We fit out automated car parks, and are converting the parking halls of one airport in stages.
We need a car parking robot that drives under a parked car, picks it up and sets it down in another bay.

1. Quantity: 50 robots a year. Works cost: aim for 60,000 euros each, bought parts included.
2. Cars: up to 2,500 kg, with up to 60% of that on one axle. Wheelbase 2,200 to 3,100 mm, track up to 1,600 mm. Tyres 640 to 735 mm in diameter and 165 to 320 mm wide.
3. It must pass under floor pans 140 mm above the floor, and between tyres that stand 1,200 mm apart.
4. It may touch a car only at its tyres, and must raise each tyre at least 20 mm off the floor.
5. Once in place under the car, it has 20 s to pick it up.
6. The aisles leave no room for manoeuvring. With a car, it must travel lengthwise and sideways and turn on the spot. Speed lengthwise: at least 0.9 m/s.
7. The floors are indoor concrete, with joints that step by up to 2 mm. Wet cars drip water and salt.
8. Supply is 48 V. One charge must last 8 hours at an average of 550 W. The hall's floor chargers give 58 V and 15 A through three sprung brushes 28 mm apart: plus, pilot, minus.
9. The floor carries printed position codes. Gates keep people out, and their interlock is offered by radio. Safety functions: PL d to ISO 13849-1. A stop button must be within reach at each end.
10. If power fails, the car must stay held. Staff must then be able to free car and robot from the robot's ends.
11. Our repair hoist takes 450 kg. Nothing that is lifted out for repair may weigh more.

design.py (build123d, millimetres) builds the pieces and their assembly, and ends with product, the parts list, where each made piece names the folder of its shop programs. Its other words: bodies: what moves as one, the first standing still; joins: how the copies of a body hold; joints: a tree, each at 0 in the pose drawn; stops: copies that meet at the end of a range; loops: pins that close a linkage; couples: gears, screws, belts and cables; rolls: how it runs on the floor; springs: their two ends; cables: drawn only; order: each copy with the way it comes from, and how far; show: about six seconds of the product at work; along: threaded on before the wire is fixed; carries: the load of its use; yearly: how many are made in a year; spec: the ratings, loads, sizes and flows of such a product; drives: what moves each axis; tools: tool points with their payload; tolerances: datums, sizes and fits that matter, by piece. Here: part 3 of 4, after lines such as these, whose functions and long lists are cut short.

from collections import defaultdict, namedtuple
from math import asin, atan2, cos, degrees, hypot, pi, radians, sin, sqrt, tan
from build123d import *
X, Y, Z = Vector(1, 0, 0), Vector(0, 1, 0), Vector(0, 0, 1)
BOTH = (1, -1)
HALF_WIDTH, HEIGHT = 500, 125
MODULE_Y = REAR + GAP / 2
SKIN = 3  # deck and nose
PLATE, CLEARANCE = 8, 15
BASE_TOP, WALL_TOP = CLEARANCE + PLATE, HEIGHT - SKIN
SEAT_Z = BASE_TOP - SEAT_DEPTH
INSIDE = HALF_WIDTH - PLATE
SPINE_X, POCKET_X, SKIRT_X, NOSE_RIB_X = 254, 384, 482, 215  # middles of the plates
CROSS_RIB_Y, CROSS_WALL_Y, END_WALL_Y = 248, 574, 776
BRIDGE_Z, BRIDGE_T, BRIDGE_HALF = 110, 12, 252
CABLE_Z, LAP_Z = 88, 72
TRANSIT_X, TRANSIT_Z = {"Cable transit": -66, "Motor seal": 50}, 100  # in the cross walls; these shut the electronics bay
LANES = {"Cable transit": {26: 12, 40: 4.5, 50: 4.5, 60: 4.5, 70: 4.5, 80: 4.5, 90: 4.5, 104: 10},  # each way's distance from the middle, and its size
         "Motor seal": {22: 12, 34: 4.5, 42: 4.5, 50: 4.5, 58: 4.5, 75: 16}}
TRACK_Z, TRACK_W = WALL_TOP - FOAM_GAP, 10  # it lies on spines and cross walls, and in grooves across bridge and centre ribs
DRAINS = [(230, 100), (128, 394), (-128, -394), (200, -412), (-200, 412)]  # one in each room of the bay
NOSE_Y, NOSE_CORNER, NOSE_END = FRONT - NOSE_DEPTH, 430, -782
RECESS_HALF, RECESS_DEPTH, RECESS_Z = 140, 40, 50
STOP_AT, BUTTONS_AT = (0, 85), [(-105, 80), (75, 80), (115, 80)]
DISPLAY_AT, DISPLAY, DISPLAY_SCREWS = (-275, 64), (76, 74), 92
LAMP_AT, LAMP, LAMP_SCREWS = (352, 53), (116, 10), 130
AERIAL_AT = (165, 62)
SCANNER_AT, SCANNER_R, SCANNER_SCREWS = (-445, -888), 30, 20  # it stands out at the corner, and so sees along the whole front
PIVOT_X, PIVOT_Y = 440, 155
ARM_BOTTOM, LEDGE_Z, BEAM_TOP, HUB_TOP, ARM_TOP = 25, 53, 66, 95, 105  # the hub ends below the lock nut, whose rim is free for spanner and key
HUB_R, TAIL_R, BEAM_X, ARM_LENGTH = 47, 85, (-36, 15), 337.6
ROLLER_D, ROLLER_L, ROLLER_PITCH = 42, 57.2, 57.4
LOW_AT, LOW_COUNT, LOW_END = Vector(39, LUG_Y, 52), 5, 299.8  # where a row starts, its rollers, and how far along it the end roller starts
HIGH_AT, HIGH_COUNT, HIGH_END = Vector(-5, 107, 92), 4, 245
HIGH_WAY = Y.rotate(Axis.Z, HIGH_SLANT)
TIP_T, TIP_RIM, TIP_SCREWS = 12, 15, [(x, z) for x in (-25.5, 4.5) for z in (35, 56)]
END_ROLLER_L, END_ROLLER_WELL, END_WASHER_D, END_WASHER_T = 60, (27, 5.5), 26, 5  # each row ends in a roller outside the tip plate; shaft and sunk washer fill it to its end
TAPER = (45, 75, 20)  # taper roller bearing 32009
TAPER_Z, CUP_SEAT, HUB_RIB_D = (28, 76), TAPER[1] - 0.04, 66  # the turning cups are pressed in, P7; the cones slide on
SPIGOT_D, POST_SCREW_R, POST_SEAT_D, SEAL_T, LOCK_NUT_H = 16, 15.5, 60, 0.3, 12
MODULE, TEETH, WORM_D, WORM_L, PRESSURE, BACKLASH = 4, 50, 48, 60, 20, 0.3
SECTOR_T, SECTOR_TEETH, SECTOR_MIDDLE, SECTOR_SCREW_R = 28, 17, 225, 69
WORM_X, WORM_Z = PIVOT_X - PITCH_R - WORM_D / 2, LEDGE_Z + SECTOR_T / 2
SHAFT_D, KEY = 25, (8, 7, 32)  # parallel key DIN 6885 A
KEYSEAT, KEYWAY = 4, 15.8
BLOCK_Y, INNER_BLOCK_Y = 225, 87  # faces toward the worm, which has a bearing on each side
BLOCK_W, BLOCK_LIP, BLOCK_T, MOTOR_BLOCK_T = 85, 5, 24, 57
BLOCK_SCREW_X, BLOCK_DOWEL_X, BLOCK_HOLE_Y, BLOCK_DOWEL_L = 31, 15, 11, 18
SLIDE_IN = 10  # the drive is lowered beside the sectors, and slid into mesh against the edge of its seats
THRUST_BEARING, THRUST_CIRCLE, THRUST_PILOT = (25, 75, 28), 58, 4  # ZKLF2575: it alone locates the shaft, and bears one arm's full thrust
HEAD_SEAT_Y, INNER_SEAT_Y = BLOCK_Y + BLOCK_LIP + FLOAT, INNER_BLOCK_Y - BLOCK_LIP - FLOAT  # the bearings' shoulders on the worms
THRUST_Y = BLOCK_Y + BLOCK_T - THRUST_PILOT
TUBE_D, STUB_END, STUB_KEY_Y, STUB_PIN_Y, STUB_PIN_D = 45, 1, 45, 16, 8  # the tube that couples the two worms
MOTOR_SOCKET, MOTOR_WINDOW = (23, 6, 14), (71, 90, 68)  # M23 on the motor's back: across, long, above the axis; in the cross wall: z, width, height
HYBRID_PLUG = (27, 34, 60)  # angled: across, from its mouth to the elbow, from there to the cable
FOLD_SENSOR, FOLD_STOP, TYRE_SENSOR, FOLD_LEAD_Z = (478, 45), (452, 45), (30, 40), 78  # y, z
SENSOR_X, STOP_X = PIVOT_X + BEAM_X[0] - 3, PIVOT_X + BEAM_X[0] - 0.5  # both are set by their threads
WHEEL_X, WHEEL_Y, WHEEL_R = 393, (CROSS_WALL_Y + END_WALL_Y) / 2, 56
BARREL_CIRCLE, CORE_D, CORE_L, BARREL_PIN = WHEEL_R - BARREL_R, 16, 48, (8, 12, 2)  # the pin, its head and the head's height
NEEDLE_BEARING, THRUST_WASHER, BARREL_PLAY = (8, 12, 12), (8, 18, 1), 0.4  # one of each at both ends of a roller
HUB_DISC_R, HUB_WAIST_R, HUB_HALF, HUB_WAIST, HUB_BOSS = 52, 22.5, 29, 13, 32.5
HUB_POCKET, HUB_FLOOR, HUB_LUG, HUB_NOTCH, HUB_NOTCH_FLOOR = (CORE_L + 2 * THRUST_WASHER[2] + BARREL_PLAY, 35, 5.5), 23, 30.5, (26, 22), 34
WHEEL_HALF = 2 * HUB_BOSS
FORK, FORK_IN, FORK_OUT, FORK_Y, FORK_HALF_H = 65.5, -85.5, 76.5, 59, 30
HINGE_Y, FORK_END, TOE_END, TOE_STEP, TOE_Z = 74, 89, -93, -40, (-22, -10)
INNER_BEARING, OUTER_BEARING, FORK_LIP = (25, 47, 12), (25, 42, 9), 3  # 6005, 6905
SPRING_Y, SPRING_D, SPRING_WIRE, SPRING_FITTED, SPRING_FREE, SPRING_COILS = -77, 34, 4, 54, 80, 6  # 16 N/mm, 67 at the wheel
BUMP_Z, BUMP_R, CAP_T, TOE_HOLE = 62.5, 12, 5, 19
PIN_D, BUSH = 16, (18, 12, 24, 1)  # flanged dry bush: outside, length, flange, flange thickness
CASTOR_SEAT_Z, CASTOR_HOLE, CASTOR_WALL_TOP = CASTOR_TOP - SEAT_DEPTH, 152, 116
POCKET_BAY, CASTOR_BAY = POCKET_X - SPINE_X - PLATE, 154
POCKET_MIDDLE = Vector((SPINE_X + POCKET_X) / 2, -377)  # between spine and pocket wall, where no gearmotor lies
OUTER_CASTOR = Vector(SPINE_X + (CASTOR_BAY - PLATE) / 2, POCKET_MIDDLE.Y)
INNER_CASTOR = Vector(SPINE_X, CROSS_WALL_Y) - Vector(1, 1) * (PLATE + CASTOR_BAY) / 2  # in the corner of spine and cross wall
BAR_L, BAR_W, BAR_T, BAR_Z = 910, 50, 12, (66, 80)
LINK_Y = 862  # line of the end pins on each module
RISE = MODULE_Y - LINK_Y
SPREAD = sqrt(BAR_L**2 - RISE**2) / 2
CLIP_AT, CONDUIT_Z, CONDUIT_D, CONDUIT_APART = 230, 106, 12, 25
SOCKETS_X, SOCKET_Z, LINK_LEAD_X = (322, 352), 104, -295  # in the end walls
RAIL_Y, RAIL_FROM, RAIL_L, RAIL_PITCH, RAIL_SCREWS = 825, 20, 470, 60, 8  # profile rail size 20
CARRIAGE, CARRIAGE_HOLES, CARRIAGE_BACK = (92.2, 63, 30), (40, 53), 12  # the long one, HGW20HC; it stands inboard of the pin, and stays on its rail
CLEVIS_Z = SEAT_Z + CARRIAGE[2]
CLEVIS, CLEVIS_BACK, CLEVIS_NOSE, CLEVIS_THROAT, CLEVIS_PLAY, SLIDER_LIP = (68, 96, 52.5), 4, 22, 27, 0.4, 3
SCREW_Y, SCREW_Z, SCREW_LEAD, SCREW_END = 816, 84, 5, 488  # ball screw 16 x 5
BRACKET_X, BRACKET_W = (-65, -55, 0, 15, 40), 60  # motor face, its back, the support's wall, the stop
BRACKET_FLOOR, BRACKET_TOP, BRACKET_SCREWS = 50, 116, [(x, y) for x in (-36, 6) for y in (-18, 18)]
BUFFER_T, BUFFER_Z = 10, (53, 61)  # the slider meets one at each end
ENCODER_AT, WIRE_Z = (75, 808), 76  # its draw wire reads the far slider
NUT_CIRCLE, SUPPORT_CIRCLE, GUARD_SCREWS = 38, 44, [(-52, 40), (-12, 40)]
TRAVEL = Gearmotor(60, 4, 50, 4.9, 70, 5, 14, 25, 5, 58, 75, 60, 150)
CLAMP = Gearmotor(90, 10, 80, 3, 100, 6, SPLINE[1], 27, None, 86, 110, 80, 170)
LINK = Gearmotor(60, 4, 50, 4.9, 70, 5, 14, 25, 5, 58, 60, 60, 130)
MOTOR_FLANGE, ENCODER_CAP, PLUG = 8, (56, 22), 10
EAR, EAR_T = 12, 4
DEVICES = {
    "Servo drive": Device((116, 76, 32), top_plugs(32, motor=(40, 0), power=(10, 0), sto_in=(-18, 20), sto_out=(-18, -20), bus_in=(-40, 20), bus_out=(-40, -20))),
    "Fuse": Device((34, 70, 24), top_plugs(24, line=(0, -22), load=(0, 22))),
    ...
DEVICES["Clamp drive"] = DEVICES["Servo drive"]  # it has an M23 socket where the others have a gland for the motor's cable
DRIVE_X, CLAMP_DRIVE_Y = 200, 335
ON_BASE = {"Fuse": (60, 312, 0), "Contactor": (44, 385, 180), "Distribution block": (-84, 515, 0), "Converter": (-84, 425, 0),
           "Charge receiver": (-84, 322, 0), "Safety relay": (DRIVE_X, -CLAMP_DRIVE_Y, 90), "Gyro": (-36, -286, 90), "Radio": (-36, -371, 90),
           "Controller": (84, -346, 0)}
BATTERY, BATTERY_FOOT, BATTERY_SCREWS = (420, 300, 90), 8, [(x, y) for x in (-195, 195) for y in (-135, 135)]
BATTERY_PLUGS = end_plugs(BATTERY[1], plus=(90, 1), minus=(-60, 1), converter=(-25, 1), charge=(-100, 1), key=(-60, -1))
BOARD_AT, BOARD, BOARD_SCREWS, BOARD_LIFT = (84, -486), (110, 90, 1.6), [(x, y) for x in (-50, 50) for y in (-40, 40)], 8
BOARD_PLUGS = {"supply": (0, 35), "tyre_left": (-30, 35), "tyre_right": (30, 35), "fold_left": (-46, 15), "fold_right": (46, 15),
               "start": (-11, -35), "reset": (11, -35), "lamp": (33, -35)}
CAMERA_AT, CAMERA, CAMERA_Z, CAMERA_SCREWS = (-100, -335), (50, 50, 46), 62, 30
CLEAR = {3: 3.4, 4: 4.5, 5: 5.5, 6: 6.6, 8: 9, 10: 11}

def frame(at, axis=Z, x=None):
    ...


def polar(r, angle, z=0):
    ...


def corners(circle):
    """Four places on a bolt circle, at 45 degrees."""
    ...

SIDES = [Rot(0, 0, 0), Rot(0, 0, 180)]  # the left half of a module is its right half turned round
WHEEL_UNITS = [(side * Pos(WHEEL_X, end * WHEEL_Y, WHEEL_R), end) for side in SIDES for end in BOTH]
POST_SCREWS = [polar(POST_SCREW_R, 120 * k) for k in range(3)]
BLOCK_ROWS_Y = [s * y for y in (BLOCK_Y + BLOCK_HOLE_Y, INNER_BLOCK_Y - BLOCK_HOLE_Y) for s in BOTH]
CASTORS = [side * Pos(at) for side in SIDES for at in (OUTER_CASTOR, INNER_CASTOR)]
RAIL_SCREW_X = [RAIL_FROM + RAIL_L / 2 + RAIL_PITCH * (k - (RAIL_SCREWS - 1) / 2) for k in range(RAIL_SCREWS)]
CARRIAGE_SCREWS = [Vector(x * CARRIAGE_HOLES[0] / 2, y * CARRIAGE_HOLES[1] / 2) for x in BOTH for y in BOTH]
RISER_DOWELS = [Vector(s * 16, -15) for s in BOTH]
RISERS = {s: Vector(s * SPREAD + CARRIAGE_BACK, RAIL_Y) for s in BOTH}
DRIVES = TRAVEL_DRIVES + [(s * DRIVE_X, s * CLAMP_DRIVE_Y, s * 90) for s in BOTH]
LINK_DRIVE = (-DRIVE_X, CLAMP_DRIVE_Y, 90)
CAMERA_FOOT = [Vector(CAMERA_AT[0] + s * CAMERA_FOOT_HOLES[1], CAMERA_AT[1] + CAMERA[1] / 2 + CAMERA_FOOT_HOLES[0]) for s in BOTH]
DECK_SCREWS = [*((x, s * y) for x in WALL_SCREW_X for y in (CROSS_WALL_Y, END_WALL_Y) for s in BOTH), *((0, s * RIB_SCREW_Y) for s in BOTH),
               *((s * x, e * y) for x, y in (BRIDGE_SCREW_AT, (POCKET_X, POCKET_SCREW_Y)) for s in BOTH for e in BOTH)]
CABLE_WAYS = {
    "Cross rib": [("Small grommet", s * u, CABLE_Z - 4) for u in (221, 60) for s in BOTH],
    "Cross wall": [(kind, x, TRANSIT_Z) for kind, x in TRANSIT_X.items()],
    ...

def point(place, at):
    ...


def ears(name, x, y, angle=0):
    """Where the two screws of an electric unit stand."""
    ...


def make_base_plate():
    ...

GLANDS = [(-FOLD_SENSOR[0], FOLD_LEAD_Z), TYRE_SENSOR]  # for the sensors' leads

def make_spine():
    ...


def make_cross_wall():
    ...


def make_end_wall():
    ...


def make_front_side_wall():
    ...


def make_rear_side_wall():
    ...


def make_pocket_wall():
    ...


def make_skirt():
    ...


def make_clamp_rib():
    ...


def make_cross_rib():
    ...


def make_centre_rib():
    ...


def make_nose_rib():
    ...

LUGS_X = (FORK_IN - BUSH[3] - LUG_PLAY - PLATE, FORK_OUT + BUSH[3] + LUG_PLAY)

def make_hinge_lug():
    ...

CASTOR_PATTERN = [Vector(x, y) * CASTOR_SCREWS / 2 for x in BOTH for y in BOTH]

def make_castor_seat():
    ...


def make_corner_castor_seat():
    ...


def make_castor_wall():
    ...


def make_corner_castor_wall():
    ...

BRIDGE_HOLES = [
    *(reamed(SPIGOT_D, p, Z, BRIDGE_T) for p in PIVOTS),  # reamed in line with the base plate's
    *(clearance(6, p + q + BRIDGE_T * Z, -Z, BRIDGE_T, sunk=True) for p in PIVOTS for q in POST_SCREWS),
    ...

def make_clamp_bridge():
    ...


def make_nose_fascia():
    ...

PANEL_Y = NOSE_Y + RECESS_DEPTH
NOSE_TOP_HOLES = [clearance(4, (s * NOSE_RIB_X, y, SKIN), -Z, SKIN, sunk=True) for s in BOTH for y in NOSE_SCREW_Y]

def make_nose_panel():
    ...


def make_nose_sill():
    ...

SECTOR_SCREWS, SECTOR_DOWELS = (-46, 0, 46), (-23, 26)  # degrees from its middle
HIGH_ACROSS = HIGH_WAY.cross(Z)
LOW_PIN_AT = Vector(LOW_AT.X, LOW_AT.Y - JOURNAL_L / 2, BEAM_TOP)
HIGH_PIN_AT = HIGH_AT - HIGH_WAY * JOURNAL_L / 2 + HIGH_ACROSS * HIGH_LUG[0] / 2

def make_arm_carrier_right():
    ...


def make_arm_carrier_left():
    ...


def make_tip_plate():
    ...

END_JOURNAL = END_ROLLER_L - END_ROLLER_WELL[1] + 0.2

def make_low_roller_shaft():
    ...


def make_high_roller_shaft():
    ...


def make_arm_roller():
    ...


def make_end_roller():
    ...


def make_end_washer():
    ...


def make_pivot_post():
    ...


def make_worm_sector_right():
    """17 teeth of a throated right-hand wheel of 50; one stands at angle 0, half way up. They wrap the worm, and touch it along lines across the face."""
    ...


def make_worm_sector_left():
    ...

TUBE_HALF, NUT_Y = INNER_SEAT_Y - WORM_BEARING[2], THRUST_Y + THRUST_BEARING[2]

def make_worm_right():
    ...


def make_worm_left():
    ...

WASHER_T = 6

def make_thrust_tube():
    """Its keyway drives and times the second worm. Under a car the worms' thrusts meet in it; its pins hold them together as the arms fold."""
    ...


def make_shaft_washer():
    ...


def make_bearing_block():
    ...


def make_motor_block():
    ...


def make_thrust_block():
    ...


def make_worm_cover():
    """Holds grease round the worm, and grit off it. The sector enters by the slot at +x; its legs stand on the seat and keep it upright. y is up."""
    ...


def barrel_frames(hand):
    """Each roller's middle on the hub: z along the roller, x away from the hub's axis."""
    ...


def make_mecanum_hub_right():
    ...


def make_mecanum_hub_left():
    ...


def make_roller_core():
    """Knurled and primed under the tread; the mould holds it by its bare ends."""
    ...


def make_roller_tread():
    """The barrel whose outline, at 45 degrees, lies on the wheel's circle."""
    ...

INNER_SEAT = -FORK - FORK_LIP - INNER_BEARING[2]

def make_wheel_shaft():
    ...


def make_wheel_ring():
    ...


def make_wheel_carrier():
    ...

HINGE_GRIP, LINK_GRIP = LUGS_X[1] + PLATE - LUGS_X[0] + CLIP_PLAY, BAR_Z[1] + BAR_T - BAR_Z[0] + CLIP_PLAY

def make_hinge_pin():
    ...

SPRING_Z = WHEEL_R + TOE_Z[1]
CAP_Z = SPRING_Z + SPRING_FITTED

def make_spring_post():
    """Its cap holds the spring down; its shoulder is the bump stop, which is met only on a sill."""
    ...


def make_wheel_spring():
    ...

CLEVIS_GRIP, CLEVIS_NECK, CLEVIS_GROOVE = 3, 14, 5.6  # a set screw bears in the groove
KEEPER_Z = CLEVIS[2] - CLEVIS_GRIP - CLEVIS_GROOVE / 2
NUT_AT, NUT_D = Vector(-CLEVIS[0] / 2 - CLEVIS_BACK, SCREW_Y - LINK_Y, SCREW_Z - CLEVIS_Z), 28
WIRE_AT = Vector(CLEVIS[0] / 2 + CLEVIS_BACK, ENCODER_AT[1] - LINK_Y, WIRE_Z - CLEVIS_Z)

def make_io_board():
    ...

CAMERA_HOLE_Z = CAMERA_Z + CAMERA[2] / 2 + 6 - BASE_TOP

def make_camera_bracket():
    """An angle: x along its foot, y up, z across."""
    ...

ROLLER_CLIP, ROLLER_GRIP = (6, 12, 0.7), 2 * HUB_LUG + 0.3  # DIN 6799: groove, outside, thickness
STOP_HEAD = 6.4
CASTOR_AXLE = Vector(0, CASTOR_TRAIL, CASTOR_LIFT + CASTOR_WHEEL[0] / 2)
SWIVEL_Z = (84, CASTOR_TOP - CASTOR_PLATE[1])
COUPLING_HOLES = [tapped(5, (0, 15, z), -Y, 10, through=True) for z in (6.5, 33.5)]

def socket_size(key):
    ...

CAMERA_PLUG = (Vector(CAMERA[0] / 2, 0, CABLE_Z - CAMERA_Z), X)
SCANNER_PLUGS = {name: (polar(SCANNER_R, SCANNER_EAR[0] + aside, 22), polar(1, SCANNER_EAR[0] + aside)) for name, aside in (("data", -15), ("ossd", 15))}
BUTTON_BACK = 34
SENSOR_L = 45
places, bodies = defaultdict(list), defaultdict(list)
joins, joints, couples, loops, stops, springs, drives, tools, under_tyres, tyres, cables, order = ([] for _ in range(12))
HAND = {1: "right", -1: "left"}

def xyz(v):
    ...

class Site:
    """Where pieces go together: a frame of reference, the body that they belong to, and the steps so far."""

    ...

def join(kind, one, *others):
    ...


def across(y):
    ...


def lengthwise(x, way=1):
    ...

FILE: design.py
def weld_frame(module):
    """MIG fillet welds in a fixture, unbroken round the electronics bay. The frame is then stress-relieved, milled and drilled, and coated."""
    base = module.put("Base plate", Pos(0, 0, CLEARANCE))

    windows = []

    def weld(piece, at, *others):
        name = module.put(piece, at, Z)
        join("weld", name, base, *others)
        windows.extend((module.within(at), name, *way) for way in CABLE_WAYS.get(piece, ()))
        return name

    def castor_wall(piece, at, angle, other):
        return weld(piece, at * Rot(0, 0, angle) * frame((CASTOR_BAY / 2 + SKIN) * Y, -Y, X), other)

    def roof(piece, at, *walls):
        seat = module.put(piece, at * Pos(0, 0, CASTOR_SEAT_Z), Z)
        join("weld", seat, *walls)
        return seat

    spine = {s: weld("Spine", lengthwise(s * SPINE_X, s)) for s in BOTH}
    cross, end, side, skirts, pockets = {}, {}, {}, {}, {}
    for e in BOTH:
        rib = weld("Cross rib", across(e * CROSS_RIB_Y), *spine.values())
        cross[e] = weld("Cross wall", SIDES[e < 0] * across(CROSS_WALL_Y), *spine.values())
        centre = weld("Centre rib", lengthwise(0, e), rib, cross[e])
        end[e] = weld("End wall", SIDES[e < 0] * across(END_WALL_Y), centre)
    for s in BOTH:
        rib = weld("Clamp rib", SIDES[s < 0] * across(0), spine[s])
        skirts[s] = weld("Skirt", lengthwise(s * SKIRT_X, s), rib)
        weld("Nose rib", lengthwise(s * NOSE_RIB_X), end[-1])
        outer, inner = (SIDES[s < 0] * Pos(at) for at in (OUTER_CASTOR, INNER_CASTOR))
        castor_wall("Castor wall", outer, 90, spine[s])
        near = castor_wall("Castor wall", SIDES[s < 0] * Pos(POCKET_MIDDLE), 0, spine[s])
        corner = [castor_wall("Corner castor wall", inner, angle, other) for angle, other in ((180, spine[s]), (90, cross[s]))]
        seats = {-s: roof("Castor seat", outer, near, spine[s]), s: roof("Corner castor seat", inner, *corner, spine[s], cross[s])}
        for e in BOTH:
            pockets[s, e] = weld("Pocket wall", lengthwise(s * POCKET_X, e), cross[e], *[seats[e]] * (e != s))
            for x in LUGS_X:
                weld("Hinge lug", SIDES[s < 0] * Pos(WHEEL_X, s * e * WHEEL_Y) * lengthwise(x + PLATE / 2), end[e] if s == e else cross[e])
            side[s, e] = weld("Rear side wall" if e > 0 else "Front side wall", lengthwise(s * (INSIDE + PLATE / 2), e), cross[e], end[e])
    for wall, name, kind, u, z in windows:  # after coating
        join("snap", wall.put(kind, Pos(u, z) * SIDES[u < 0], Z, 14), name)
    module.put_all("Drain plug", [Pos(x, y, CLEARANCE) for x, y in DRAINS], -Z, 20)
    return base, side, spine


def fit_wheel_unit(module, at, hand, name, base):
    carrier_body, wheel_body = f"{name} carrier", f"{name} wheel"
    here = module.within(at)
    axle = frame((0, 0, 0), X, -Z)

    halves = [here.aside(axle * frame(s * HUB_BOSS * Z, s * Z, X), wheel_body) for s in BOTH]
    treads = []
    for half in halves:
        hub = half.put(f"Mecanum hub {HAND[hand]}", Location())
        for roller in map(half.within, barrel_frames(hand)):
            barrel = roller.aside()
            core, tread = barrel.put("Roller core", Location()), barrel.put("Roller tread", Location(), Z, 70)  # moulded on, not slid on
            join("overmould", tread, core)
            for end in (frame(s * CORE_L / 2 * Z, s * Z) for s in BOTH):
                join("press", barrel.within(end).put("Needle bearing", Pos(0, 0, -NEEDLE_BEARING[2]), Z, 20), core)
                barrel.within(end).put("Thrust washer", Pos(0, 0, BARREL_PLAY / 4), Z, 10)
            roller.bring(barrel, f"{name} roller {len(treads) + 1}", X, 40)
            roller.put("Roller pin", frame(HUB_LUG * Z, -Z), Z, 90)
            roller.put("Roller clip", frame((HUB_LUG - ROLLER_GRIP - 0.05) * Z, -Z, -X), X, 20)
            treads.append(tread)

    spindle = here.aside(axle, wheel_body)
    spindle.put("Wheel shaft", Location())
    spindle.pair("Wheel bearing inner ring", "Wheel bearing outer ring", Pos(0, 0, INNER_SEAT), carrier_body, Z, 170)
    spindle.put("Wheel ring", Pos(0, 0, -FORK - FORK_LIP), Z, 160)
    spindle.put_all("Key", [frame((SHAFT_D / 2 - KEYSEAT, 0, s * HUB_BOSS), X, Z) for s in BOTH], X, 20)

    unit = here.aside(body=carrier_body)
    carrier = unit.put("Wheel carrier", Location())
    for x, way in ((FORK_IN, X), (FORK_OUT, -X)):
        join("press", unit.put("Flanged bush", frame((x, HINGE_Y, 0), way), -way, 30), carrier)
    for half, side in zip(halves, ("outer", "inner")):
        unit.bring(half, f"{name} wheel, {side} half", Z, 110)
    unit.bring(spindle, f"{name} spindle", -X, 180)
    turning = unit.within(axle, wheel_body)
    turning.pair("Floating bearing inner ring", "Floating bearing outer ring", Pos(0, 0, WHEEL_HALF), carrier_body, Z, 30)
    turning.put("Shaft washer", Pos(0, 0, WHEEL_HALF + OUTER_BEARING[2]), Z, 20)
    turning.screw("ISO4762 M8x20", [(WHEEL_HALF + OUTER_BEARING[2] + WASHER_T) * Z], Z)  # clamps hubs and inner rings against the shaft's head
    motor = unit.pair("Travel gearmotor", "Travel gearmotor shaft", axle * Pos(0, 0, FORK_IN), wheel_body, -X, 50)
    unit.screw("ISO4762 M5x16", [(FORK_IN - MOTOR_FLANGE, p.X, p.Y) for p in corners(TRAVEL.circle)], -X)

    here.bring(unit, f"{name} wheel unit", Z)
    here.put("Hinge pin", frame((LUGS_X[0], HINGE_Y, 0), X), -X, 200)
    here.put("Clip", frame((LUGS_X[0] + HINGE_GRIP + 0.05, HINGE_Y, 0), X, -Z), Z, 80)
    foot = here.within(Pos(0, SPRING_Y, -WHEEL_R))
    spring = foot.put("Wheel spring", Pos(0, 0, SPRING_Z), Z, 100)
    post = foot.put("Spring post", Location(), Z, 110)
    foot.screw("ISO4762 M8x90", [(CAP_Z + CAP_T) * Z], Z)

    def tilt(arm, z, to):
        """Degrees until a point of the toe, arm from the hinge and z from the axle, reaches the height to."""
        return degrees(asin((to - WHEEL_R) / hypot(arm, z)) - atan2(z, arm))

    travel = [round(tilt(HINGE_Y - TOE_END, TOE_Z[0], BASE_TOP), 2), round(tilt(HINGE_Y - SPRING_Y + BUMP_R + 0.4, TOE_Z[1], BUMP_Z), 2)]
    here.joint(f"{name} suspension", "hinge", carrier_body, (0, HINGE_Y, 0), -X, range=travel)
    stops.extend({"joint": f"{name} suspension", "at": end, "between": [carrier, other]} for end, other in zip(travel, (base, post)))
    springs.append({"copy": spring, "from": [carrier_body, foot.point(SPRING_Z * Z)], "to": [module.body, foot.point(CAP_Z * Z)]})
    joints.append({"name": wheel_body, "type": "hinge", "on": carrier_body, "moves": wheel_body, "at": here.point((0, 0, 0)), "axis": [-1, 0, 0]})
    drives.append({"joint": wheel_body, "by": motor, "rated": 19, "peak": 40, "speed": 1125, "brake": True})
    tyres.append([wheel_body, *treads])


def fit_castor(module, at, name):
    here, fork, wheels = module.within(at), f"{name} castor", f"{name} castor wheels"
    here.step([here.copy(piece, Location(), body) for piece, body in (("Castor plate", None), ("Castor fork", fork), ("Castor wheels", wheels))], -Z, 100)
    here.screw("ISO4762 M8x20", [p + (CASTOR_SEAT_Z + PLATE) * Z for p in CASTOR_PATTERN], Z)
    here.joint(f"{fork} swivel", "hinge", fork, (SWIVEL_Z[0] + 5) * Z, Z)
    here.within(body=fork).joint(wheels, "hinge", wheels, CASTOR_AXLE, X)


def fit_arm(module, side, hand, name):
    pivot = point(side, (PIVOT_X, hand * PIVOT_Y, 0))
    fixed = module.aside(Pos(pivot))
    arm = Site(module.at * side * Pos(PIVOT_X, hand * PIVOT_Y), name, fixed.steps)
    flip = lambda v: Vector(v.X, hand * v.Y, v.Z)

    lower, upper = Pos(0, 0, TAPER_Z[0]), frame((TAPER_Z[1] + TAPER[2]) * Z, -Z)
    fixed.put("Pivot post", Location())
    fixed.put("Sealing ring", lower, Z, 110)
    _, cup = fixed.pair("Pivot bearing cone", "Pivot bearing cup", lower, name, Z, 110)  # the cups are pressed into the arm first
    carrier = arm.put(f"Arm carrier {HAND[hand]}", Location(), Z, 110)
    _, top_cup = fixed.pair("Pivot bearing cone", "Pivot bearing cup", upper, name, Z, 60)
    fixed.put("Sealing ring", upper, Z, 40)
    fixed.put("Lock nut", Pos(0, 0, TAPER_Z[1] + TAPER[2] + SEAL_T), Z, 40)
    join("press", carrier, cup, top_cup)

    sector = arm.put(f"Worm sector {HAND[hand]}", Pos(0, 0, LEDGE_Z) * Rot(0, 0, hand * SECTOR_MIDDLE), Z, 80)
    spot = lambda angle, z: flip(polar(SECTOR_SCREW_R, SECTOR_MIDDLE + angle, z))
    join("press", carrier, *arm.put_all("Sector dowel", [Pos(spot(a, LEDGE_Z - 20)) for a in SECTOR_DOWELS], Z, 60))
    arm.screw("ISO4762 M10x45", [spot(a, LEDGE_Z + SECTOR_T) for a in SECTOR_SCREWS], Z)
    low, high = (arm.within(frame(flip(at), flip(way), flip(pin_way))) for at, way, pin_way in ((LOW_AT, Y, Z), (HIGH_AT, HIGH_WAY, HIGH_ACROSS)))
    stack = lambda count: [Pos(0, 0, 0.2 + k * ROLLER_PITCH) for k in range(count)]
    low.put("Low roller shaft", Location(), Z, 400)
    rollers = [low.put("Arm roller", at, Z, 400) for at in stack(LOW_COUNT)]
    arm.put("Tip plate", frame((0, hand * (ARM_LENGTH + TIP_T / 2) + TIP_T / 2, 0), -Y, X), hand * Y, 80)
    arm.screw("ISO10642 M8x25", [(x, hand * (ARM_LENGTH + TIP_T), z) for x, z in TIP_SCREWS], hand * Y)
    for at in stack(HIGH_COUNT):  # laid in from above on a V-block, for the shaft to pass
        high.put("Arm roller", at, -hand * Y, 60)
    high.put("High roller shaft", Location(), Z, 340)
    for row, start, pin_at, pin_way in ((high, HIGH_END, HIGH_PIN_AT, HIGH_ACROSS), (low, LOW_END, LOW_PIN_AT, Z)):
        join("press", arm.put("Spring pin", frame(flip(pin_at), -flip(pin_way)), flip(pin_way), 50), carrier)
        outer = row.put("End roller", Pos(0, 0, start), Z, 60)
        row.put("End washer", Pos(0, 0, start + END_JOURNAL), Z, 30)
        row.screw("ISO10642 M6x16", [(start + END_JOURNAL + END_WASHER_T) * Z], Z)
    tools.append({"on": outer, "at": low.point((0, 0, TRACK / 2 - PIVOT_X - LOW_AT.Y)), "payload_kg": PAYLOAD / 8})
    under_tyres.extend([rollers[-1], outer])  # the low rows wedge the tyre up, and it comes to rest on the high rows

    module.bring(fixed, name, Z)
    module.screw("ISO10642 M6x20", [pivot + p + CLEARANCE * Z for p in POST_SCREWS], -Z)
    module.joint(name, "hinge", name, pivot + WORM_Z * Z, -hand * Z, range=[0, 90])
    return sector

MOTOR_PLUG = frame((WORM_X, BLOCK_Y + MOTOR_BLOCK_T + CLAMP.gearbox + CLAMP.motor, WORM_Z + MOTOR_SOCKET[2]), Y, -X)
PLUG_WAY_OUT = (7 * Y, -24 * X, 12 * Y, 80 * Z)  # off its socket, past the wheel carrier, out of the window, and up
DRIVE_PLUG = Pos(DRIVE_X, CLAMP_DRIVE_Y, BASE_TOP) * Rot(0, 0, 90) * frame(DEVICES["Clamp drive"].plugs["motor"][0], Z, Y)


def fit_clamp(module, side, name, base):
    """Two arms and their worm drive. The first arm lies on the motor's side."""
    arms = {1: f"{name} clamp", -1: f"{name} counter arm"}
    here, turning = module.within(side), f"{name} worm shaft"
    for hand in BOTH:  # the bolt's head meets the arm before the sensor would
        stop = here.aside(Pos(0, hand * FOLD_STOP[0], FOLD_STOP[1]))
        stop.put("Stop bolt", frame((STOP_X - STOP_HEAD) * X, X))
        stop.put("Stop nut", frame((POCKET_X + PLATE / 2) * X, X), -X, 20)
        here.bring(stop, f"{arms[hand]} stop", X, 30)
    sectors = {hand: fit_arm(module, side, hand, arms[hand]) for hand in BOTH}
    unit = here.aside(Pos(WORM_X, 0, WORM_Z))
    shaft = unit.within(body=turning)
    along = lambda y, way=1: frame(y * Y, way * Y, -Z)
    worms, halves = {}, {hand: unit.aside() for hand in BOTH}
    for hand, half in halves.items():  # each worm takes its cover, blocks and bearings from its two ends
        spindle, outward = half.within(body=turning), hand * Y
        worms[hand] = spindle.put(f"Worm {HAND[hand]}", along(0, hand))
        half.put("Worm cover", frame((BLOCK_Y + INNER_BLOCK_Y) / 2 * outward, -Y, X), -outward, 240)
        half.put("Bearing block", frame(INNER_BLOCK_Y * outward, -outward, hand * X), -outward, 100)
        join("press", worms[hand], spindle.pair("Worm bearing inner ring", "Worm bearing outer ring", along(hand * TUBE_HALF, hand), module.body, -outward, 100)[0])
        spindle.put("Key", frame((0, hand * STUB_KEY_Y, KEYSEAT - SHAFT_D / 2), -Z, Y), -Z, 20)
        half.put("Motor block" if hand > 0 else "Thrust block", frame(BLOCK_Y * outward, outward, -hand * X), outward, 90)
        if hand > 0:
            join("press", worms[hand], spindle.pair("Head bearing inner ring", "Head bearing outer ring", along(HEAD_SEAT_Y), module.body, outward, 70)[0])
    unit.bring(halves[1], f"{name} first worm")
    tube = shaft.put("Thrust tube", along(0), -Y, 80)
    unit.bring(halves[-1], f"{name} second worm", -Y, 80)
    for hand in BOTH:
        join("press", shaft.put("Tube pin", frame((-TUBE_D / 2, hand * STUB_PIN_Y, 0), X), -X, 60), tube, worms[hand])
    shaft.pair("Thrust bearing inner ring", "Thrust bearing outer ring", along(-THRUST_Y, -1), module.body, -Y, 70)
    unit.screw("ISO4762 M6x40", [(p.X, -NUT_Y, p.Y) for p in corners(THRUST_CIRCLE)], -Y)
    shaft.put("Shaft nut", along(-NUT_Y, -1), -Y, 40)  # clamps the thrust bearing against the second worm's shoulder
    face = BLOCK_Y + MOTOR_BLOCK_T
    motor = unit.step([unit.copy("Clamp gearmotor", frame(face * Y, -Y, Z)), shaft.copy("Clamp gearmotor shaft", along(face, -1))], Y, 60)
    unit.screw("ISO4762 M6x20", [(p.X, face + MOTOR_FLANGE, p.Y) for p in corners(CLAMP.circle)], Y)

    here.bring(unit, f"{name} worm drive", path=[-SLIDE_IN * X, 150 * Z])
    rows = [Vector(WORM_X, y, CLEARANCE) for y in BLOCK_ROWS_Y]
    join("press", base, *here.put_all("Block dowel", [Pos(row + (s * BLOCK_DOWEL_X, 0, 0.5)) for row in rows for s in BOTH], -Z, 30))
    here.screw("ISO10642 M8x20", [row + s * BLOCK_SCREW_X * X for row in rows for s in BOTH], -Z)
    here.put("Hybrid plug", MOTOR_PLUG, Y)
    here.steps[-1]["path"] = [here.way(move) for move in PLUG_WAY_OUT]

    for piece, x, (y, z), wall, way in (("Fold sensor", SENSOR_X, (-FOLD_SENSOR[0], FOLD_SENSOR[1]), POCKET_X - PLATE / 2, -X),
                                        ("Tyre sensor", SKIRT_X + 13, TYRE_SENSOR, SKIRT_X + PLATE / 2, X)):
        here.put(piece, frame((x, y, z), X), way, 50)
        here.put("Sensor nut", frame((wall, y, z), way), way, 30)
    here.put_all("Cable gland", [frame((SPINE_X + PLATE / 2, y, z), X) for y, z in GLANDS], X, 12)

    here.joint(turning, "hinge", turning, (WORM_X, 0, WORM_Z), Y)
    couples.append({"follows": turning, "drive": arms[1], "ratio": -TEETH, "between": [worms[1], sectors[1]]})
    couples.append({"follows": arms[-1], "drive": turning, "ratio": -1 / TEETH, "between": [sectors[-1], worms[-1]]})
    drives.append({"joint": arms[1], "by": motor, "rated": 2800, "peak": 4200, "speed": 5.6, "brake": True})  # both arms together, with the worms 31 % efficient


def fit_electrics(module, base, link_drive):
    """Returns each unit's plugs, as (tip, direction)."""
    plugs = {}

    def note(name, at, own):
        plugs[name] = {key: (point(at, p + way * socket_size(key)[1]), point(at, way) - at.position) for key, (p, way) in own.items()}

    def mount(piece, name, x, y, angle, z=BASE_TOP):
        at = Pos(x, y, z) * Rot(0, 0, angle)
        if piece == "Charge receiver":
            join("glue", module.put("Receiver gasket", at, Z), base)
        module.put(piece, at, Z)
        module.screw("ISO4762 M4x10", [p + (z + EAR_T) * Z for p in ears(piece, x, y, angle)], Z)
        note(name, at, DEVICES[piece].plugs)

    for name, at in zip(("right rear", "right front", "left rear", "left front", "right clamp", "left clamp", "link"), DRIVES + [LINK_DRIVE] * link_drive):
        mount("Clamp drive" if name.endswith("clamp") else "Servo drive", name, *at)
    for piece, at in ON_BASE.items():
        mount(piece, piece, *at)
    module.put_all("Hybrid plug", [side * DRIVE_PLUG for side in SIDES], Z, 80)
    if not link_drive:
        mount("Link encoder", "Link encoder", *ENCODER_AT, 0, SEAT_Z)
        module.screw("ISO4762 M4x8", [p + BASE_TOP * Z for p in ears("Servo drive", *LINK_DRIVE)], Z)  # they blank the spare drive's holes

    board = Vector(*BOARD_AT, BASE_TOP + BOARD_LIFT)
    module.put_all("Board spacer", [Pos(board + (x, y, -BOARD_LIFT)) for x, y in BOARD_SCREWS], Z, 30)
    module.put("IO board", Pos(board), Z)
    module.screw("ISO4762 M3x6", [board + (x, y, BOARD[2]) for x, y in BOARD_SCREWS], Z)
    plugs["Board"] = {key: (board + (x, y, BOARD[2]), Z) for key, (x, y) in BOARD_PLUGS.items()}

    join("glue", module.put("Camera window", Pos(*CAMERA_AT, BASE_TOP), Z), base)
    camera, back = module.aside(), CAMERA_AT[1] + CAMERA[1] / 2
    camera.put("Camera bracket", frame((CAMERA_AT[0], back, BASE_TOP), X, Y))
    camera.put("Code camera", Pos(*CAMERA_AT, CAMERA_Z), -Y, 40)
    camera.screw("ISO4762 M4x10", [(CAMERA_AT[0] + s * CAMERA_SCREWS / 2, back + SKIN, BASE_TOP + CAMERA_HOLE_Z) for s in BOTH], Y)
    module.bring(camera, f"{module.body} camera", Z)
    module.screw("ISO4762 M4x10", [p + (BASE_TOP + SKIN) * Z for p in CAMERA_FOOT], Z)
    note("Camera", Pos(*CAMERA_AT, CAMERA_Z), {"data": CAMERA_PLUG})

    module.put("Scanner", Pos(*SCANNER_AT, BASE_TOP), Z)
    module.screw("ISO10642 M4x16", [Vector(*SCANNER_AT, CLEARANCE) + s * SCANNER_SCREWS / 2 * X for s in BOTH], -Z)
    note("Scanner", Pos(*SCANNER_AT, BASE_TOP), SCANNER_PLUGS)

    module.put("Battery", Pos(0, 0, BASE_TOP), Z)
    module.screw("ISO4762 M6x16", [(x, y, BASE_TOP + BATTERY_FOOT) for x, y in BATTERY_SCREWS], Z, BATTERY[2])
    note("Battery", Pos(0, 0, BASE_TOP), BATTERY_PLUGS)
    return plugs


PANE_DEPTH = 22


def fit_nose(module):
    nose = module.aside()
    fascia = nose.put("Nose fascia", Location())
    sill = nose.put("Nose sill", Pos(0, 0, RECESS_Z - SKIN), Y, 60)
    panel = nose.put("Nose panel", Location(), Z, 90)
    join("weld", fascia, sill, panel, nose.put("Nose top", Pos(0, 0, WALL_TOP), Z, 30))  # TIG, ground flush
    join("weld", sill, panel)
    for piece, (x, z) in zip(("Stop button", "Key switch", "Push button", "Service socket"), (STOP_AT, *BUTTONS_AT)):
        nose.put(piece, frame((x, PANEL_Y, z), -Y), -Y, 90)
        nose.put("Panel nut", frame((x, PANEL_Y + SKIN, z), Y), Y, 50)
    for piece, (x, z), apart in (("Display", DISPLAY_AT, DISPLAY_SCREWS), ("Signal lamp", LAMP_AT, LAMP_SCREWS)):
        nose.put(piece, frame((x, NOSE_Y + SKIN, z), -Y, X), Y, 120)
        nose.screw("ISO7380 M4x10", [(x + s * apart / 2, NOSE_Y, z) for s in BOTH], -Y)
    nose.put("Aerial", frame((AERIAL_AT[0], NOSE_Y, AERIAL_AT[1]), -Y, X), -Y, 30)
    nose.put("Aerial nut", frame((AERIAL_AT[0], NOSE_Y + SKIN, AERIAL_AT[1]), Y), Y, 30)
    module.bring(nose, f"{module.body} nose", Z)
    module.screw("ISO10642 M4x10", [h.at + WALL_TOP * Z for h in NOSE_TOP_HOLES], Z)


def build_module(module, name, link_drive):
    base, side_walls, spines = weld_frame(module)
    for at, end in WHEEL_UNITS:
        spot = point(module.at, at.position) - module.at.position
        fit_wheel_unit(module, at, -end, f"{name} {'right' if spot.X > 0 else 'left'} {'inner' if at.position.Y > 0 else 'outer'}", base)
    for at, kind in zip(CASTORS, ("pocket", "corner") * 2):
        fit_castor(module, at, f"{name} {'right' if point(module.at, at.position).X > 0 else 'left'} {kind}")
    for side in SIDES:
        fit_clamp(module, side, f"{name} {'right' if point(module.at * side, X).X > 0 else 'left'}", base)
    for s in BOTH:
        join("glue", module.put("Bridge gasket", Pos(s * SPINE_X, 0), Z, 40), spines[s])
    module.put("Clamp bridge", Pos(0, 0, BRIDGE_Z), Z)
    for screw, m in (("ISO10642 M6x20", 6), ("ISO10642 M8x25", 8)):
        module.screw(screw, [h.at + BRIDGE_Z * Z for h in BRIDGE_HOLES if h.d == CLEAR[m]], Z)
    plugs = fit_electrics(module, base, link_drive)
    join("glue", module.put("Deck gasket", Pos(0, 0, TRACK_Z), Z, 20), *spines.values())
    fit_nose(module)
    return plugs, base, side_walls


def fit_link_end(module, name, side, base):
    """The fixed clevis and the rail with its slider; side is the slider's, in the module."""
    anchor = module.within(Pos(RISERS[-side]))
    anchor.put("Clevis riser", Pos(0, 0, SEAT_Z), Z)
    module.put("Link clevis", Pos(-side * SPREAD, LINK_Y, CLEVIS_Z), Z)
    join("press", base, *anchor.put_all("Riser dowel", [Pos(p + (CLEARANCE + 0.5) * Z) for p in RISER_DOWELS], -Z, 60))
    anchor.screw("ISO10642 M5x45", [p + CLEARANCE * Z for p in CARRIAGE_SCREWS], -Z)

    guide = module.aside()
    slider = guide.within(Pos(side * SPREAD, 0), f"{name} slider")
    foot = Vector(-side * CARRIAGE_BACK, RAIL_Y)
    guide.step([guide.copy("Rail", Pos(0, RAIL_Y, SEAT_Z) * SIDES[side < 0]), slider.copy("Carriage", Pos(foot + SEAT_Z * Z) * SIDES[side < 0])])
    head = slider.put("Link slider" if side > 0 else "Link clevis", Pos(0, LINK_Y, CLEVIS_Z), Z, 30)
    slider.screw("ISO4762 M5x16", [foot + p + (CLEVIS_Z - 10) * Z for p in CARRIAGE_SCREWS], -Z)
    if side < 0:  # it holds the eye of the encoder's wire
        slider.screw("ISO4762 M4x10", [WIRE_AT + (0, LINK_Y, CLEVIS_Z)], X)
    return guide, slider, head


def fit_link_drive(module, guide, slider):
    """The ball screw goes on with the rail; support and bracket follow, then the gearmotor."""
    axis = Pos(0, SCREW_Y, SCREW_Z) * frame((0, 0, 0), X, Y)
    screw = guide.within(axis, "ball screw")
    nut_face = SPREAD + NUT_AT.X
    spindle, nut = screw.step([screw.copy("Ball screw", Location()), screw.copy("Ball nut", Pos(0, 0, nut_face), slider.body)], -Z, 120)
    slider.within(Pos(-SPREAD, 0) * axis).screw("ISO4762 M5x16", [p + (nut_face - 10) * Z for p in corners(NUT_CIRCLE)], -Z)
    unit = module.aside(axis)
    bracket = unit.put("Drive bracket", axis.inverse() * Pos(0, SCREW_Y))
    unit.pair("Screw support", "Screw support sleeve", Pos(0, 0, BRACKET_X[3]), screw.body, Z, 60)
    unit.screw("ISO4762 M4x25", [p + (BRACKET_X[3] + 10) * Z for p in corners(SUPPORT_CIRCLE)], Z)
    module.bring(guide, "front rail", Z)
    module.bring(unit, "link drive", -X, 80)
    module.screw("ISO10642 M6x20", [(x, SCREW_Y + y, CLEARANCE) for x, y in BRACKET_SCREWS], -Z)
    here = module.within(axis)
    here.put("Coupling", Pos(0, 0, BRACKET_X[1] + 2), -Z, 70, screw.body)
    motor = here.pair("Link gearmotor", "Link gearmotor shaft", Pos(0, 0, BRACKET_X[0]), screw.body, -Z, 50)
    here.screw("ISO4762 M5x16", [p + (BRACKET_X[0] - MOTOR_FLANGE) * Z for p in corners(LINK.circle)], -Z, 200)
    screw = here.within(body=screw.body)
    screw.put_all("Set screw with thread lock", [frame(h.at + (BRACKET_X[1] + 2) * Z + (15 - r - 8) * h.along, -h.along) for h, r in zip(COUPLING_HOLES, (7, 4.5))], Y, 30)
    side = SCREW_Y + BRACKET_W / 2 + SKIN
    module.put("Coupling guard", frame(side * Y, -Y, X), Y, 30)
    module.screw("ISO4762 M4x12", [(x, side, z) for x, z in GUARD_SCREWS], Y)
    here.joint("ball screw", "hinge", screw.body, BRACKET_X[3] * Z, Z)
    couples.append({"follows": "ball screw", "drive": "wheelbase", "ratio": 360 / SCREW_LEAD, "between": [spindle, nut], "unit": True})
    # Each module drives and brakes its own mass, and the link encoder keeps the two in step. The coupling slips only in a fault or a collision, to save screw and
    # carriage; the encoder lies behind it, so the wheelbase stays known and the motor sets it again.
    drives.append({"joint": "wheelbase", "by": motor, "rated": 3300, "peak": 5000, "speed": 50, "brake": True})
    return bracket


BARS = {"front lower bar": (-1, 1, 0), "front upper bar": (-1, -1, 1), "rear lower bar": (1, 1, 0), "rear upper bar": (1, -1, 1)}  # cross, slope, level


def bar_frame(name):
    cross, slope, level = BARS[name]
    return frame((0, cross * RISE / 2, BAR_Z[level]), Z, Vector(2 * SPREAD, slope * RISE))


def build_scissor(world):
    scissor = world.aside()

    def bar(name, way):
        level = BARS[name][2]
        one = world.aside(bar_frame(name), name)
        eyes = [frame((k * BAR_L / 2, 0, 0 if level else BAR_T), Z if level else -Z) for k in (-1, 0, 1)]
        join("press", one.put("Scissor bar", Location()), *one.put_all("Flanged bush", eyes, -Z if level else Z, 30))
        one.put("Low conduit clip" if level else "High conduit clip", Pos(-CLIP_AT, 0, BAR_T), Z, 20)
        one.screw("ISO4762 M5x16", [(-CLIP_AT, 0, BAR_T + 8)], Z)
        scissor.bring(one, name, way, 60)

    def pin(x, y, body):
        top = BAR_Z[1] + BAR_T
        scissor.put("Link pin", frame((x, y, top), -Z), Z, 50, body)
        scissor.put("Clip", frame((x, y, top - LINK_GRIP - 0.05), -Z, -Y), Y, 30, body)

    bar("front lower bar", None)
    bar("front upper bar", Z)
    pin(0, -RISE / 2, "front upper bar")
    bar("rear lower bar", -Z)
    pin(-SPREAD, 0, "front upper bar")
    bar("rear upper bar", Z)
    pin(SPREAD, 0, "rear upper bar")
    pin(0, RISE / 2, "rear upper bar")
    return scissor


def lead(site, d, finish, *way):
    """A cable along the corners of way, bent at 3.2 diameters; (body, corner) for one that moves."""
    points = [Vector(p[1]) if isinstance(p[0] if isinstance(p, tuple) else 0, str) else Vector(p) for p in way]
    owners = [p[0] if isinstance(p, tuple) and isinstance(p[0], str) else site.body for p in way]
    runs = [(b - a).normalized() for a, b in zip(points, points[1:])]
    through = [(owners[0], points[0], runs[0])]
    for owner, p, a, b in zip(owners[1:], points[1:], runs, runs[1:]):
        if a.get_angle(b) > 0.1:
            reach = 3.2 * d * tan(radians(a.get_angle(b)) / 2)
            through += [(owner, p - a * reach, a), (owner, p + b * reach, b)]
    through.append((owners[-1], points[-1], runs[-1]))
    cables.append({"d": d, "finish": finish, "through": [[owner, site.point(p), site.way(v)] for owner, p, v in through]})


def wire_module(module, name, plugs, slider_side):
    power, hybrid, signal = (8, "orange rubber"), (12, "orange rubber"), (4.5, "black rubber")
    tip = lambda unit, key: plugs[unit][key][0]
    up = lambda unit, key, z: [tip(unit, key), Vector(tip(unit, key).X, tip(unit, key).Y, z)]
    down = lambda unit, key, z: up(unit, key, z)[::-1]
    level = lambda z, *spots: [Vector(x, y, z) for x, y in spots]
    forward = lambda x: [(x, CROSS_RIB_Y + 30), (x, -CROSS_RIB_Y - 30)]  # beside the battery
    transit = lambda x, e: level(TRANSIT_Z, (x, e * (CROSS_WALL_Y - 24)), (x, e * (CROSS_WALL_Y + 30)))  # outward through a cross wall

    def run(kind, z, start, end, *spots):
        lead(module, *kind, *up(*start, z), *level(z, *spots), *down(*end, z))

    def from_battery(key, x):
        """An S-bend up to the cross rib's window, which lets the plug be drawn."""
        at, way = plugs["Battery"][key]
        return [at, at + 24 * way, Vector(x, way.Y * (CROSS_RIB_Y - 32), 91), Vector(x, way.Y * (CROSS_RIB_Y + 10), 91)]

    red = (10, "red rubber")
    for kind, key, x, end in ((red, "plus", 60, ("Fuse", "line")), ((10, "black rubber"), "minus", -62, ("Distribution block", "minus")),
                              ((6, "orange rubber"), "converter", -48, ("Converter", "line")), (power, "charge", -72, ("Charge receiver", "load"))):
        lead(module, *kind, *from_battery(key, x), *down(*end, 91))
    run(red, 101, ("Fuse", "load"), ("Contactor", "line"))
    run(red, 101, ("Contactor", "load"), ("Distribution block", "plus"))
    run((6, "orange rubber"), 85, ("Distribution block", "converter"), ("Converter", "rescue"))
    feeds = {"right rear": [], "right clamp": [(20, 500), (100, 340)], "right front": [(20, 436), *forward(232), (236, -440)], "left rear": [], "link": [],
             "left clamp": forward(-232), "left front": [*forward(-222), (-228, -400), (-80, -400)]}
    for k, (drive, spots) in enumerate(feeds.items()):
        if drive in plugs:
            run(power, 91, ("Distribution block", f"out{k}"), (drive, "power"), *spots)

    for at, _ in WHEEL_UNITS:  # hybrid cables: phases, brake and encoder
        s, e = (1 if c > 0 else -1 for c in (at.position.X, at.position.Y))
        carrier = f"{name} {'right' if s == slider_side else 'left'} {'inner' if e > 0 else 'outer'} carrier"
        socket = point(at, (FORK_IN - TRAVEL.gearbox - TRAVEL.motor - PLUG, 0, 0))
        lane = s * min(LANES["Motor seal" if s == e else "Cable transit"])
        lead(module, *hybrid, *up(f"{HAND[s]} {'rear' if e > 0 else 'front'}", "motor", TRANSIT_Z), Vector(lane, e * 528, TRANSIT_Z), transit(lane, e)[1],
             (carrier, Vector(lane, socket.Y, WHEEL_R)), (carrier, socket))
    for side in SIDES:
        start, end = (point(at, (HYBRID_PLUG[2], 0, HYBRID_PLUG[1])) for at in (DRIVE_PLUG, MOTOR_PLUG))
        lane = max(LANES["Motor seal"])
        lead(module.within(side), 16, "orange rubber", start, Vector(lane, start.Y, start.Z), *level(TRANSIT_Z, (lane, 540), (lane, 634), (150, 634)), end - 25 * X, end)
    if "link" in plugs:
        socket = Vector(BRACKET_X[0] - LINK.gearbox - LINK.motor - PLUG, SCREW_Y, SCREW_Z)
        lead(module, 10, "orange rubber", *up("link", "motor", TRANSIT_Z), *level(TRANSIT_Z, (-104, 450), (-104, 722), (-170, 722)),
             *level(SCREW_Z, (-230, 722), (LINK_LEAD_X, 722), (LINK_LEAD_X, SCREW_Y)), socket)

    for line, source, z, lane in (("bus", "Controller", 86, -215), ("sto", "Safety relay", 80, -222)):  # each runs through all drives
        chain = [("right front", [(0, -462)]), ("left front", [(-80, -400), (-226, -400), (-226, -340)]), ("left clamp", forward(lane)[::-1]), *[("link", [])] * ("link" in plugs),
                 ("left rear", []), ("right rear", [(80, 400)]), ("right clamp", [])]
        run(signal, z, (source, line), ("right front", f"{line}_in"))
        for (a, spots), (b, _) in zip(chain, chain[1:]):
            run(signal, z, (a, f"{line}_out"), (b, f"{line}_in"), *spots)
    run(signal, 84, ("Converter", "load"), ("Controller", "supply"), *forward(-229), (-50, -300), (0, -305))
    run(signal, 84, ("Controller", "relay"), ("Safety relay", "supply"))
    run(signal, 84, ("Safety relay", "coil"), ("Contactor", "coil"), forward(218)[0])
    run(signal, 84, ("Safety relay", "mirror"), ("Contactor", "mirror"), *forward(224)[::-1])
    run(signal, 84, ("Safety relay", "status"), ("Board", "reset"))
    run(signal, 90, ("Controller", "board"), ("Board", "supply"))
    run(signal, 84, ("Gyro", "data"), ("Controller", "gyro"))
    run(signal, 90, ("Radio", "data"), ("Controller", "radio"))
    run(signal, 96, ("Radio", "gates"), ("Safety relay", "gates"))
    lead(module, *signal, tip("Camera", "data"), *down("Controller", "camera", CABLE_Z))

    back, pane = PANEL_Y + BUTTON_BACK, NOSE_Y + SKIN + PANE_DEPTH + PLUG
    over_motor = lambda x, lane: [Vector(x, -765, 80), Vector(x, -730, TRANSIT_Z), *transit(lane, -1)[::-1]]  # through end wall and cross wall
    behind = lambda fitting, aside, lane: [Vector(fitting[0] + aside, back, fitting[1]), *over_motor(fitting[0] + aside, lane)]
    key, button, service = BUTTONS_AT
    lead(module, *signal, *level(STOP_AT[1], (0, back), (0, back + 16), (68, back + 16), (68, -765)), *over_motor(68, 50)[1:], *down("Safety relay", "button", TRANSIT_Z))
    lead(module, *signal, *behind(key, 0, -58), Vector(-50, -400, TRANSIT_Z), *from_battery("key", -50)[::-1])
    lead(module, *signal, *behind(button, -3, 60), *down("Board", "start", TRANSIT_Z))
    lead(module, *signal, *behind(button, 3, 70), *down("Safety relay", "reset", TRANSIT_Z))
    lead(module, *signal, *behind(service, -6, 40), *down("Safety relay", "service", TRANSIT_Z))
    lead(module, 10, "orange rubber", *behind(service, 4, 104), *level(91, (222, -330), *forward(222)[::-1], (20, 440)), *down("Distribution block", "rescue", 91))
    lead(module, *signal, *level(LAMP_AT[1], (LAMP_AT[0], pane), (LAMP_AT[0], -815), (174, -815)), *over_motor(174, 90), *down("Board", "lamp", TRANSIT_Z))
    lead(module, *signal, *level(DISPLAY_AT[1], (DISPLAY_AT[0], pane), (DISPLAY_AT[0], -820), (-172, -820)), *over_motor(-172, -50), Vector(0, -482, 92), *down("Controller", "display", 92))
    for key, y, x, lane, end in (("data", -814, -160, -42, "Controller"), ("ossd", -808, -150, -34, "Safety relay")):
        at, way = plugs["Scanner"][key]
        lead(module, *signal, at, at + way * (y - at.Y) / way.Y, *level(56, (-300, y), (x, y)), *over_motor(x, lane), Vector(0, -505, 92), *down(end, "scanner", 92))
    lead(module, 3, "black rubber", *level(AERIAL_AT[1], (AERIAL_AT[0], NOSE_Y + 14), (AERIAL_AT[0], -810)), *over_motor(AERIAL_AT[0], 80), Vector(0, -450, 80), *down("Radio", "aerial", 80))

    for s, key, spots in ((1, "right", []), (-1, "left", [(-150, 440), *forward(-236), (-236, -400), (-80, -400), (0, -462)])):
        y, z = -s * FOLD_SENSOR[0], FOLD_SENSOR[1]
        lead(module, *signal, (s * (SENSOR_X - SENSOR_L), y, z), (s * 325, y, z),
             *level(FOLD_LEAD_Z, (s * 280, y), (s * 240, y), (s * 220, y - s * 8), (s * 170, y - s * 8), *spots), *down("Board", f"fold_{key}", FOLD_LEAD_Z))
    for s, key, spots in ((1, "right", [(240, -400), (165, -420)]), (-1, "left", [(-230, -394), (-80, -394), (0, -448)])):
        y, z = s * TYRE_SENSOR[0], TYRE_SENSOR[1]
        lead(module, *signal, (s * (SKIRT_X + 13 - SENSOR_L), y, z), (s * 228, y, z), *level(73, (s * 228, -100), (s * 228, -272)), *level(78, *spots), *down("Board", f"tyre_{key}", 78))

    s = -slider_side  # data and stop loop to the link's sockets
    for x, unit, z, side, lane, spots in ((SOCKETS_X[0], "Controller", 84, 236, 50, [(0, -325), (-50, -298)]), (SOCKETS_X[1], "Safety relay", 80, 216, 58 if s > 0 else 60, [(120, -285), (0, -335), (-50, -292)])):
        lead(module, *signal, *up(unit, "link", z), *level(z, *spots * (s < 0), *forward(s * side)[::-1], (s * 75, 400)), *transit(s * lane, 1),
             *level(SOCKET_Z, (s * lane, 795 - lane), (s * x, 795 - lane), (s * x, END_WALL_Y - 10)))
    if "Link encoder" in plugs:
        at = tip("Link encoder", "bus")
        lead(module, *signal, at, at + 22 * X, Vector(at.X + 22, 760, at.Z), Vector(at.X + 22, 725, TRANSIT_Z), Vector(42, 690, TRANSIT_Z), *transit(42, 1)[::-1],
             Vector(70, 395, 86), *down("right clamp", "bus_out", 86))
        outlet = Vector(ENCODER_AT[0] - DEVICES["Link encoder"].size[0] / 2, ENCODER_AT[1], WIRE_Z)
        lead(module, 0.8, "steel", outlet, (f"{name} slider", WIRE_AT + (4 - SPREAD, LINK_Y, CLEVIS_Z)))


def wire_link():
    """Two grey conduits zigzag over the left half of the scissor, with a loop at each of its pins.
    Each bows out between socket and first clamp: it is 290 and 320 long there, of which the open link needs 236 and 252."""
    socket_y = MODULE_Y - END_WALL_Y - PLATE / 2 - 12
    for s, x in zip(BOTH, SOCKETS_X[::-1]):
        def clipped(name, way):
            at = bar_frame(name)
            return [[name, xyz(point(at, (-CLIP_AT + way * k, way * s * CONDUIT_APART / 2, CONDUIT_Z - at.position.Z))), xyz((point(at, X) - at.position) * way)] for k in (-13, 13)]

        def loop(name, centre, y, way):
            r = 54 - way * s * CONDUIT_APART / 2
            return [[name, xyz((centre + way * dx * r, y + dy * r, CONDUIT_Z)), xyz(v)] for dx, dy, v in ((0, -1, way * X), (1, 0, Y), (0, 1, -way * X))]

        def to_socket(body, end):
            bow = [(-x, 0, Y), (-x - 28, 108, Y), (-312, 170 + s * CONDUIT_APART / 2, -end * X)]
            return [[body, [u, end * (socket_y - out), SOCKET_Z + (CONDUIT_Z - SOCKET_Z) * bool(out)], xyz(v)] for u, out, v in bow]

        cables.append({"d": CONDUIT_D, "finish": "light grey plastic", "through": [
            *to_socket("front frame", -1), *clipped("front lower bar", 1), *loop("front upper bar", -95, -RISE / 2, 1),
            *clipped("front upper bar", -1), *loop("rear lower bar", -350, 0, -1), *clipped("rear lower bar", 1), *loop("rear upper bar", -95, RISE / 2, 1),
            *clipped("rear upper bar", -1), *to_socket("rear frame", 1)[::-1]]})


PAYLOAD, TRACK = 2500, 1600
SLIDER_RANGE = [round(SPREAD + NUT_AT.X - x, 2) for x in (INSIDE - BUFFER_T - CLEVIS[0], BRACKET_X[4] + BUFFER_T)]  # a wheelbase of 2080 to 3205; the controller uses 2100 to 3200


def build_robot():
    world = Site(Location(), "front frame", order)
    front, rear = world.within(Pos(0, -MODULE_Y)), world.aside(Pos(0, MODULE_Y) * SIDES[1], "rear frame")
    for module, name, side in ((front, "front", 1), (rear, "rear", -1)):
        plugs, base, side_walls = build_module(module, name, side > 0)
        guide, slider, head = fit_link_end(module, name, side, base)
        if side > 0:
            bracket = fit_link_drive(module, guide, slider)
            for end, x, seat in zip(SLIDER_RANGE, (INSIDE - BUFFER_T, BRACKET_X[4]), (side_walls[1, 1], bracket)):
                buffer = module.put("Link buffer", Pos(x, SCREW_Y), Y, 90)
                join("glue", buffer, seat)
                stops.append({"joint": "wheelbase", "at": end, "between": [head, buffer]})
        else:
            module.bring(guide, "rear rail", Z)
        module.screw("ISO10642 M6x16", [(side * x, RAIL_Y, CLEARANCE) for x in RAIL_SCREW_X], -Z)
        module.put_all("Link socket", [frame((-side * x, END_WALL_Y + PLATE / 2, SOCKET_Z), Y) for x in SOCKETS_X], Y, 30)
        wire_module(module, name, plugs, side)

    def pin_to(name, end):
        for x, body in ((-SPREAD, f"{name} frame"), (SPREAD, f"{name} slider")):
            lower_bar = x * end > 0
            world.put("Clevis spacer", Pos(x, end * RISE, BAR_Z[0] + (BAR_T + BUSH[3]) * lower_bar), -end * Y, 50, body)
            world.put("Clevis pin", frame((x, end * RISE, CLEVIS_Z + CLEVIS[2]), -Z), Z, 70, body)
            world.put("Set screw with thread lock", frame((x, end * (RISE - CLEVIS_NECK / 2 - 8), CLEVIS_Z + KEEPER_Z), -end * Y), -end * Y, 20, body)

    world.bring(build_scissor(world), "scissor", Y)
    pin_to("front", -1)
    world.bring(rear, "rear module", Y)
    pin_to("rear", 1)
    for module in (front, Site(rear.at, rear.body, order)):
        module.put("Deck", Pos(0, 0, WALL_TOP), Z, 60)
        module.screw("ISO10642 M4x10", [(x, y, HEIGHT) for x, y in DECK_SCREWS], Z)
    wire_link()

    level = BAR_Z[1] - BUSH[3]
    world.joint("wheelbase", "slide", "front slider", (SPREAD, RAIL_Y - MODULE_Y, SEAT_Z + 12), -X, range=SLIDER_RANGE)
    for on, moves, x, y in (("front frame", "front lower bar", -1, -1), ("front slider", "front upper bar", 1, -1), ("front upper bar", "rear lower bar", -1, 0),
                            ("front lower bar", "rear upper bar", 1, 0), ("rear upper bar", "rear frame", -1, 1)):
        world.within(body=on).joint(f"{moves} pin", "hinge", moves, (x * SPREAD, y * RISE, level), Z)
    world.within(body="rear frame").joint("rear slide", "slide", "rear slider", (SPREAD, MODULE_Y - RAIL_Y, SEAT_Z + 12), -X)
    for between, x, y in ((["front lower bar", "front upper bar"], 0, -0.5), (["rear lower bar", "rear upper bar"], 0, 0.5), (["rear lower bar", "rear slider"], 1, 1)):
        loops.append({"between": between, "at": [x * SPREAD, y * RISE, level], "axis": [0, 0, 1]})


build_robot()


def copies(piece, shape):
    return [at * shape for at in places[piece]]


if __name__ == "__main__":
    assembly = Compound(children=[
        *copies("Base plate", make_base_plate()),  # Base plate
        *copies("Spine", make_spine()),  # Spine
        *copies("Cross rib", make_cross_rib()),  # Cross rib
        *copies("Cross wall", make_cross_wall()),  # Cross wall
        *copies("Centre rib", make_centre_rib()),  # Centre rib
        *copies("End wall", make_end_wall()),  # End wall
        *copies("Clamp rib", make_clamp_rib()),  # Clamp rib
        *copies("Skirt", make_skirt()),  # Skirt
        *copies("Nose rib", make_nose_rib()),  # Nose rib
        *copies("Pocket wall", make_pocket_wall()),  # Pocket wall
        *copies("Hinge lug", make_hinge_lug()),  # Hinge lug
        *copies("Rear side wall", make_rear_side_wall()),  # Rear side wall
        *copies("Front side wall", make_front_side_wall()),  # Front side wall
        *copies("Castor wall", make_castor_wall()),  # Castor wall
        *copies("Castor seat", make_castor_seat()),  # Castor seat
        *copies("Corner castor wall", make_corner_castor_wall()),  # Corner castor wall
        *copies("Corner castor seat", make_corner_castor_seat()),  # Corner castor seat
        *copies("Mecanum hub left", make_mecanum_hub_left()),  # Mecanum hub left
        *copies("Roller core", make_roller_core()),  # Roller core
        *copies("Roller tread", make_roller_tread()),  # Roller tread
        *copies("Wheel shaft", make_wheel_shaft()),  # Wheel shaft
        *copies("Wheel ring", make_wheel_ring()),  # Wheel ring
        *copies("Wheel carrier", make_wheel_carrier()),  # Wheel carrier
        *copies("Shaft washer", make_shaft_washer()),  # Shaft washer
        *copies("Hinge pin", make_hinge_pin()),  # Hinge pin
        *copies("Wheel spring", make_wheel_spring()),  # Wheel spring
        *copies("Spring post", make_spring_post()),  # Spring post
        *copies("Mecanum hub right", make_mecanum_hub_right()),  # Mecanum hub right
        *copies("Pivot post", make_pivot_post()),  # Pivot post
        *copies("Arm carrier right", make_arm_carrier_right()),  # Arm carrier right
        *copies("Worm sector right", make_worm_sector_right()),  # Worm sector right
        *copies("Low roller shaft", make_low_roller_shaft()),  # Low roller shaft
        *copies("Arm roller", make_arm_roller()),  # Arm roller
        *copies("High roller shaft", make_high_roller_shaft()),  # High roller shaft
        *copies("End roller", make_end_roller()),  # End roller
        *copies("End washer", make_end_washer()),  # End washer
        *copies("Tip plate", make_tip_plate()),  # Tip plate
        *copies("Arm carrier left", make_arm_carrier_left()),  # Arm carrier left
        *copies("Worm sector left", make_worm_sector_left()),  # Worm sector left
        *copies("Motor block", make_motor_block()),  # Motor block
        *copies("Worm right", make_worm_right()),  # Worm right
        *copies("Bearing block", make_bearing_block()),  # Bearing block
        *copies("Thrust tube", make_thrust_tube()),  # Thrust tube
        *copies("Thrust block", make_thrust_block()),  # Thrust block
        *copies("Worm cover", make_worm_cover()),  # Worm cover
        *copies("Worm left", make_worm_left()),  # Worm left
        *copies("Clamp bridge", make_clamp_bridge()),  # Clamp bridge

        *copies("IO board", make_io_board()),  # IO board
        *copies("Camera bracket", make_camera_bracket()),  # Camera bracket
        *copies("Nose fascia", make_nose_fascia()),  # Nose fascia
        *copies("Nose sill", make_nose_sill()),  # Nose sill
        *copies("Nose panel", make_nose_panel()),  # Nose panel
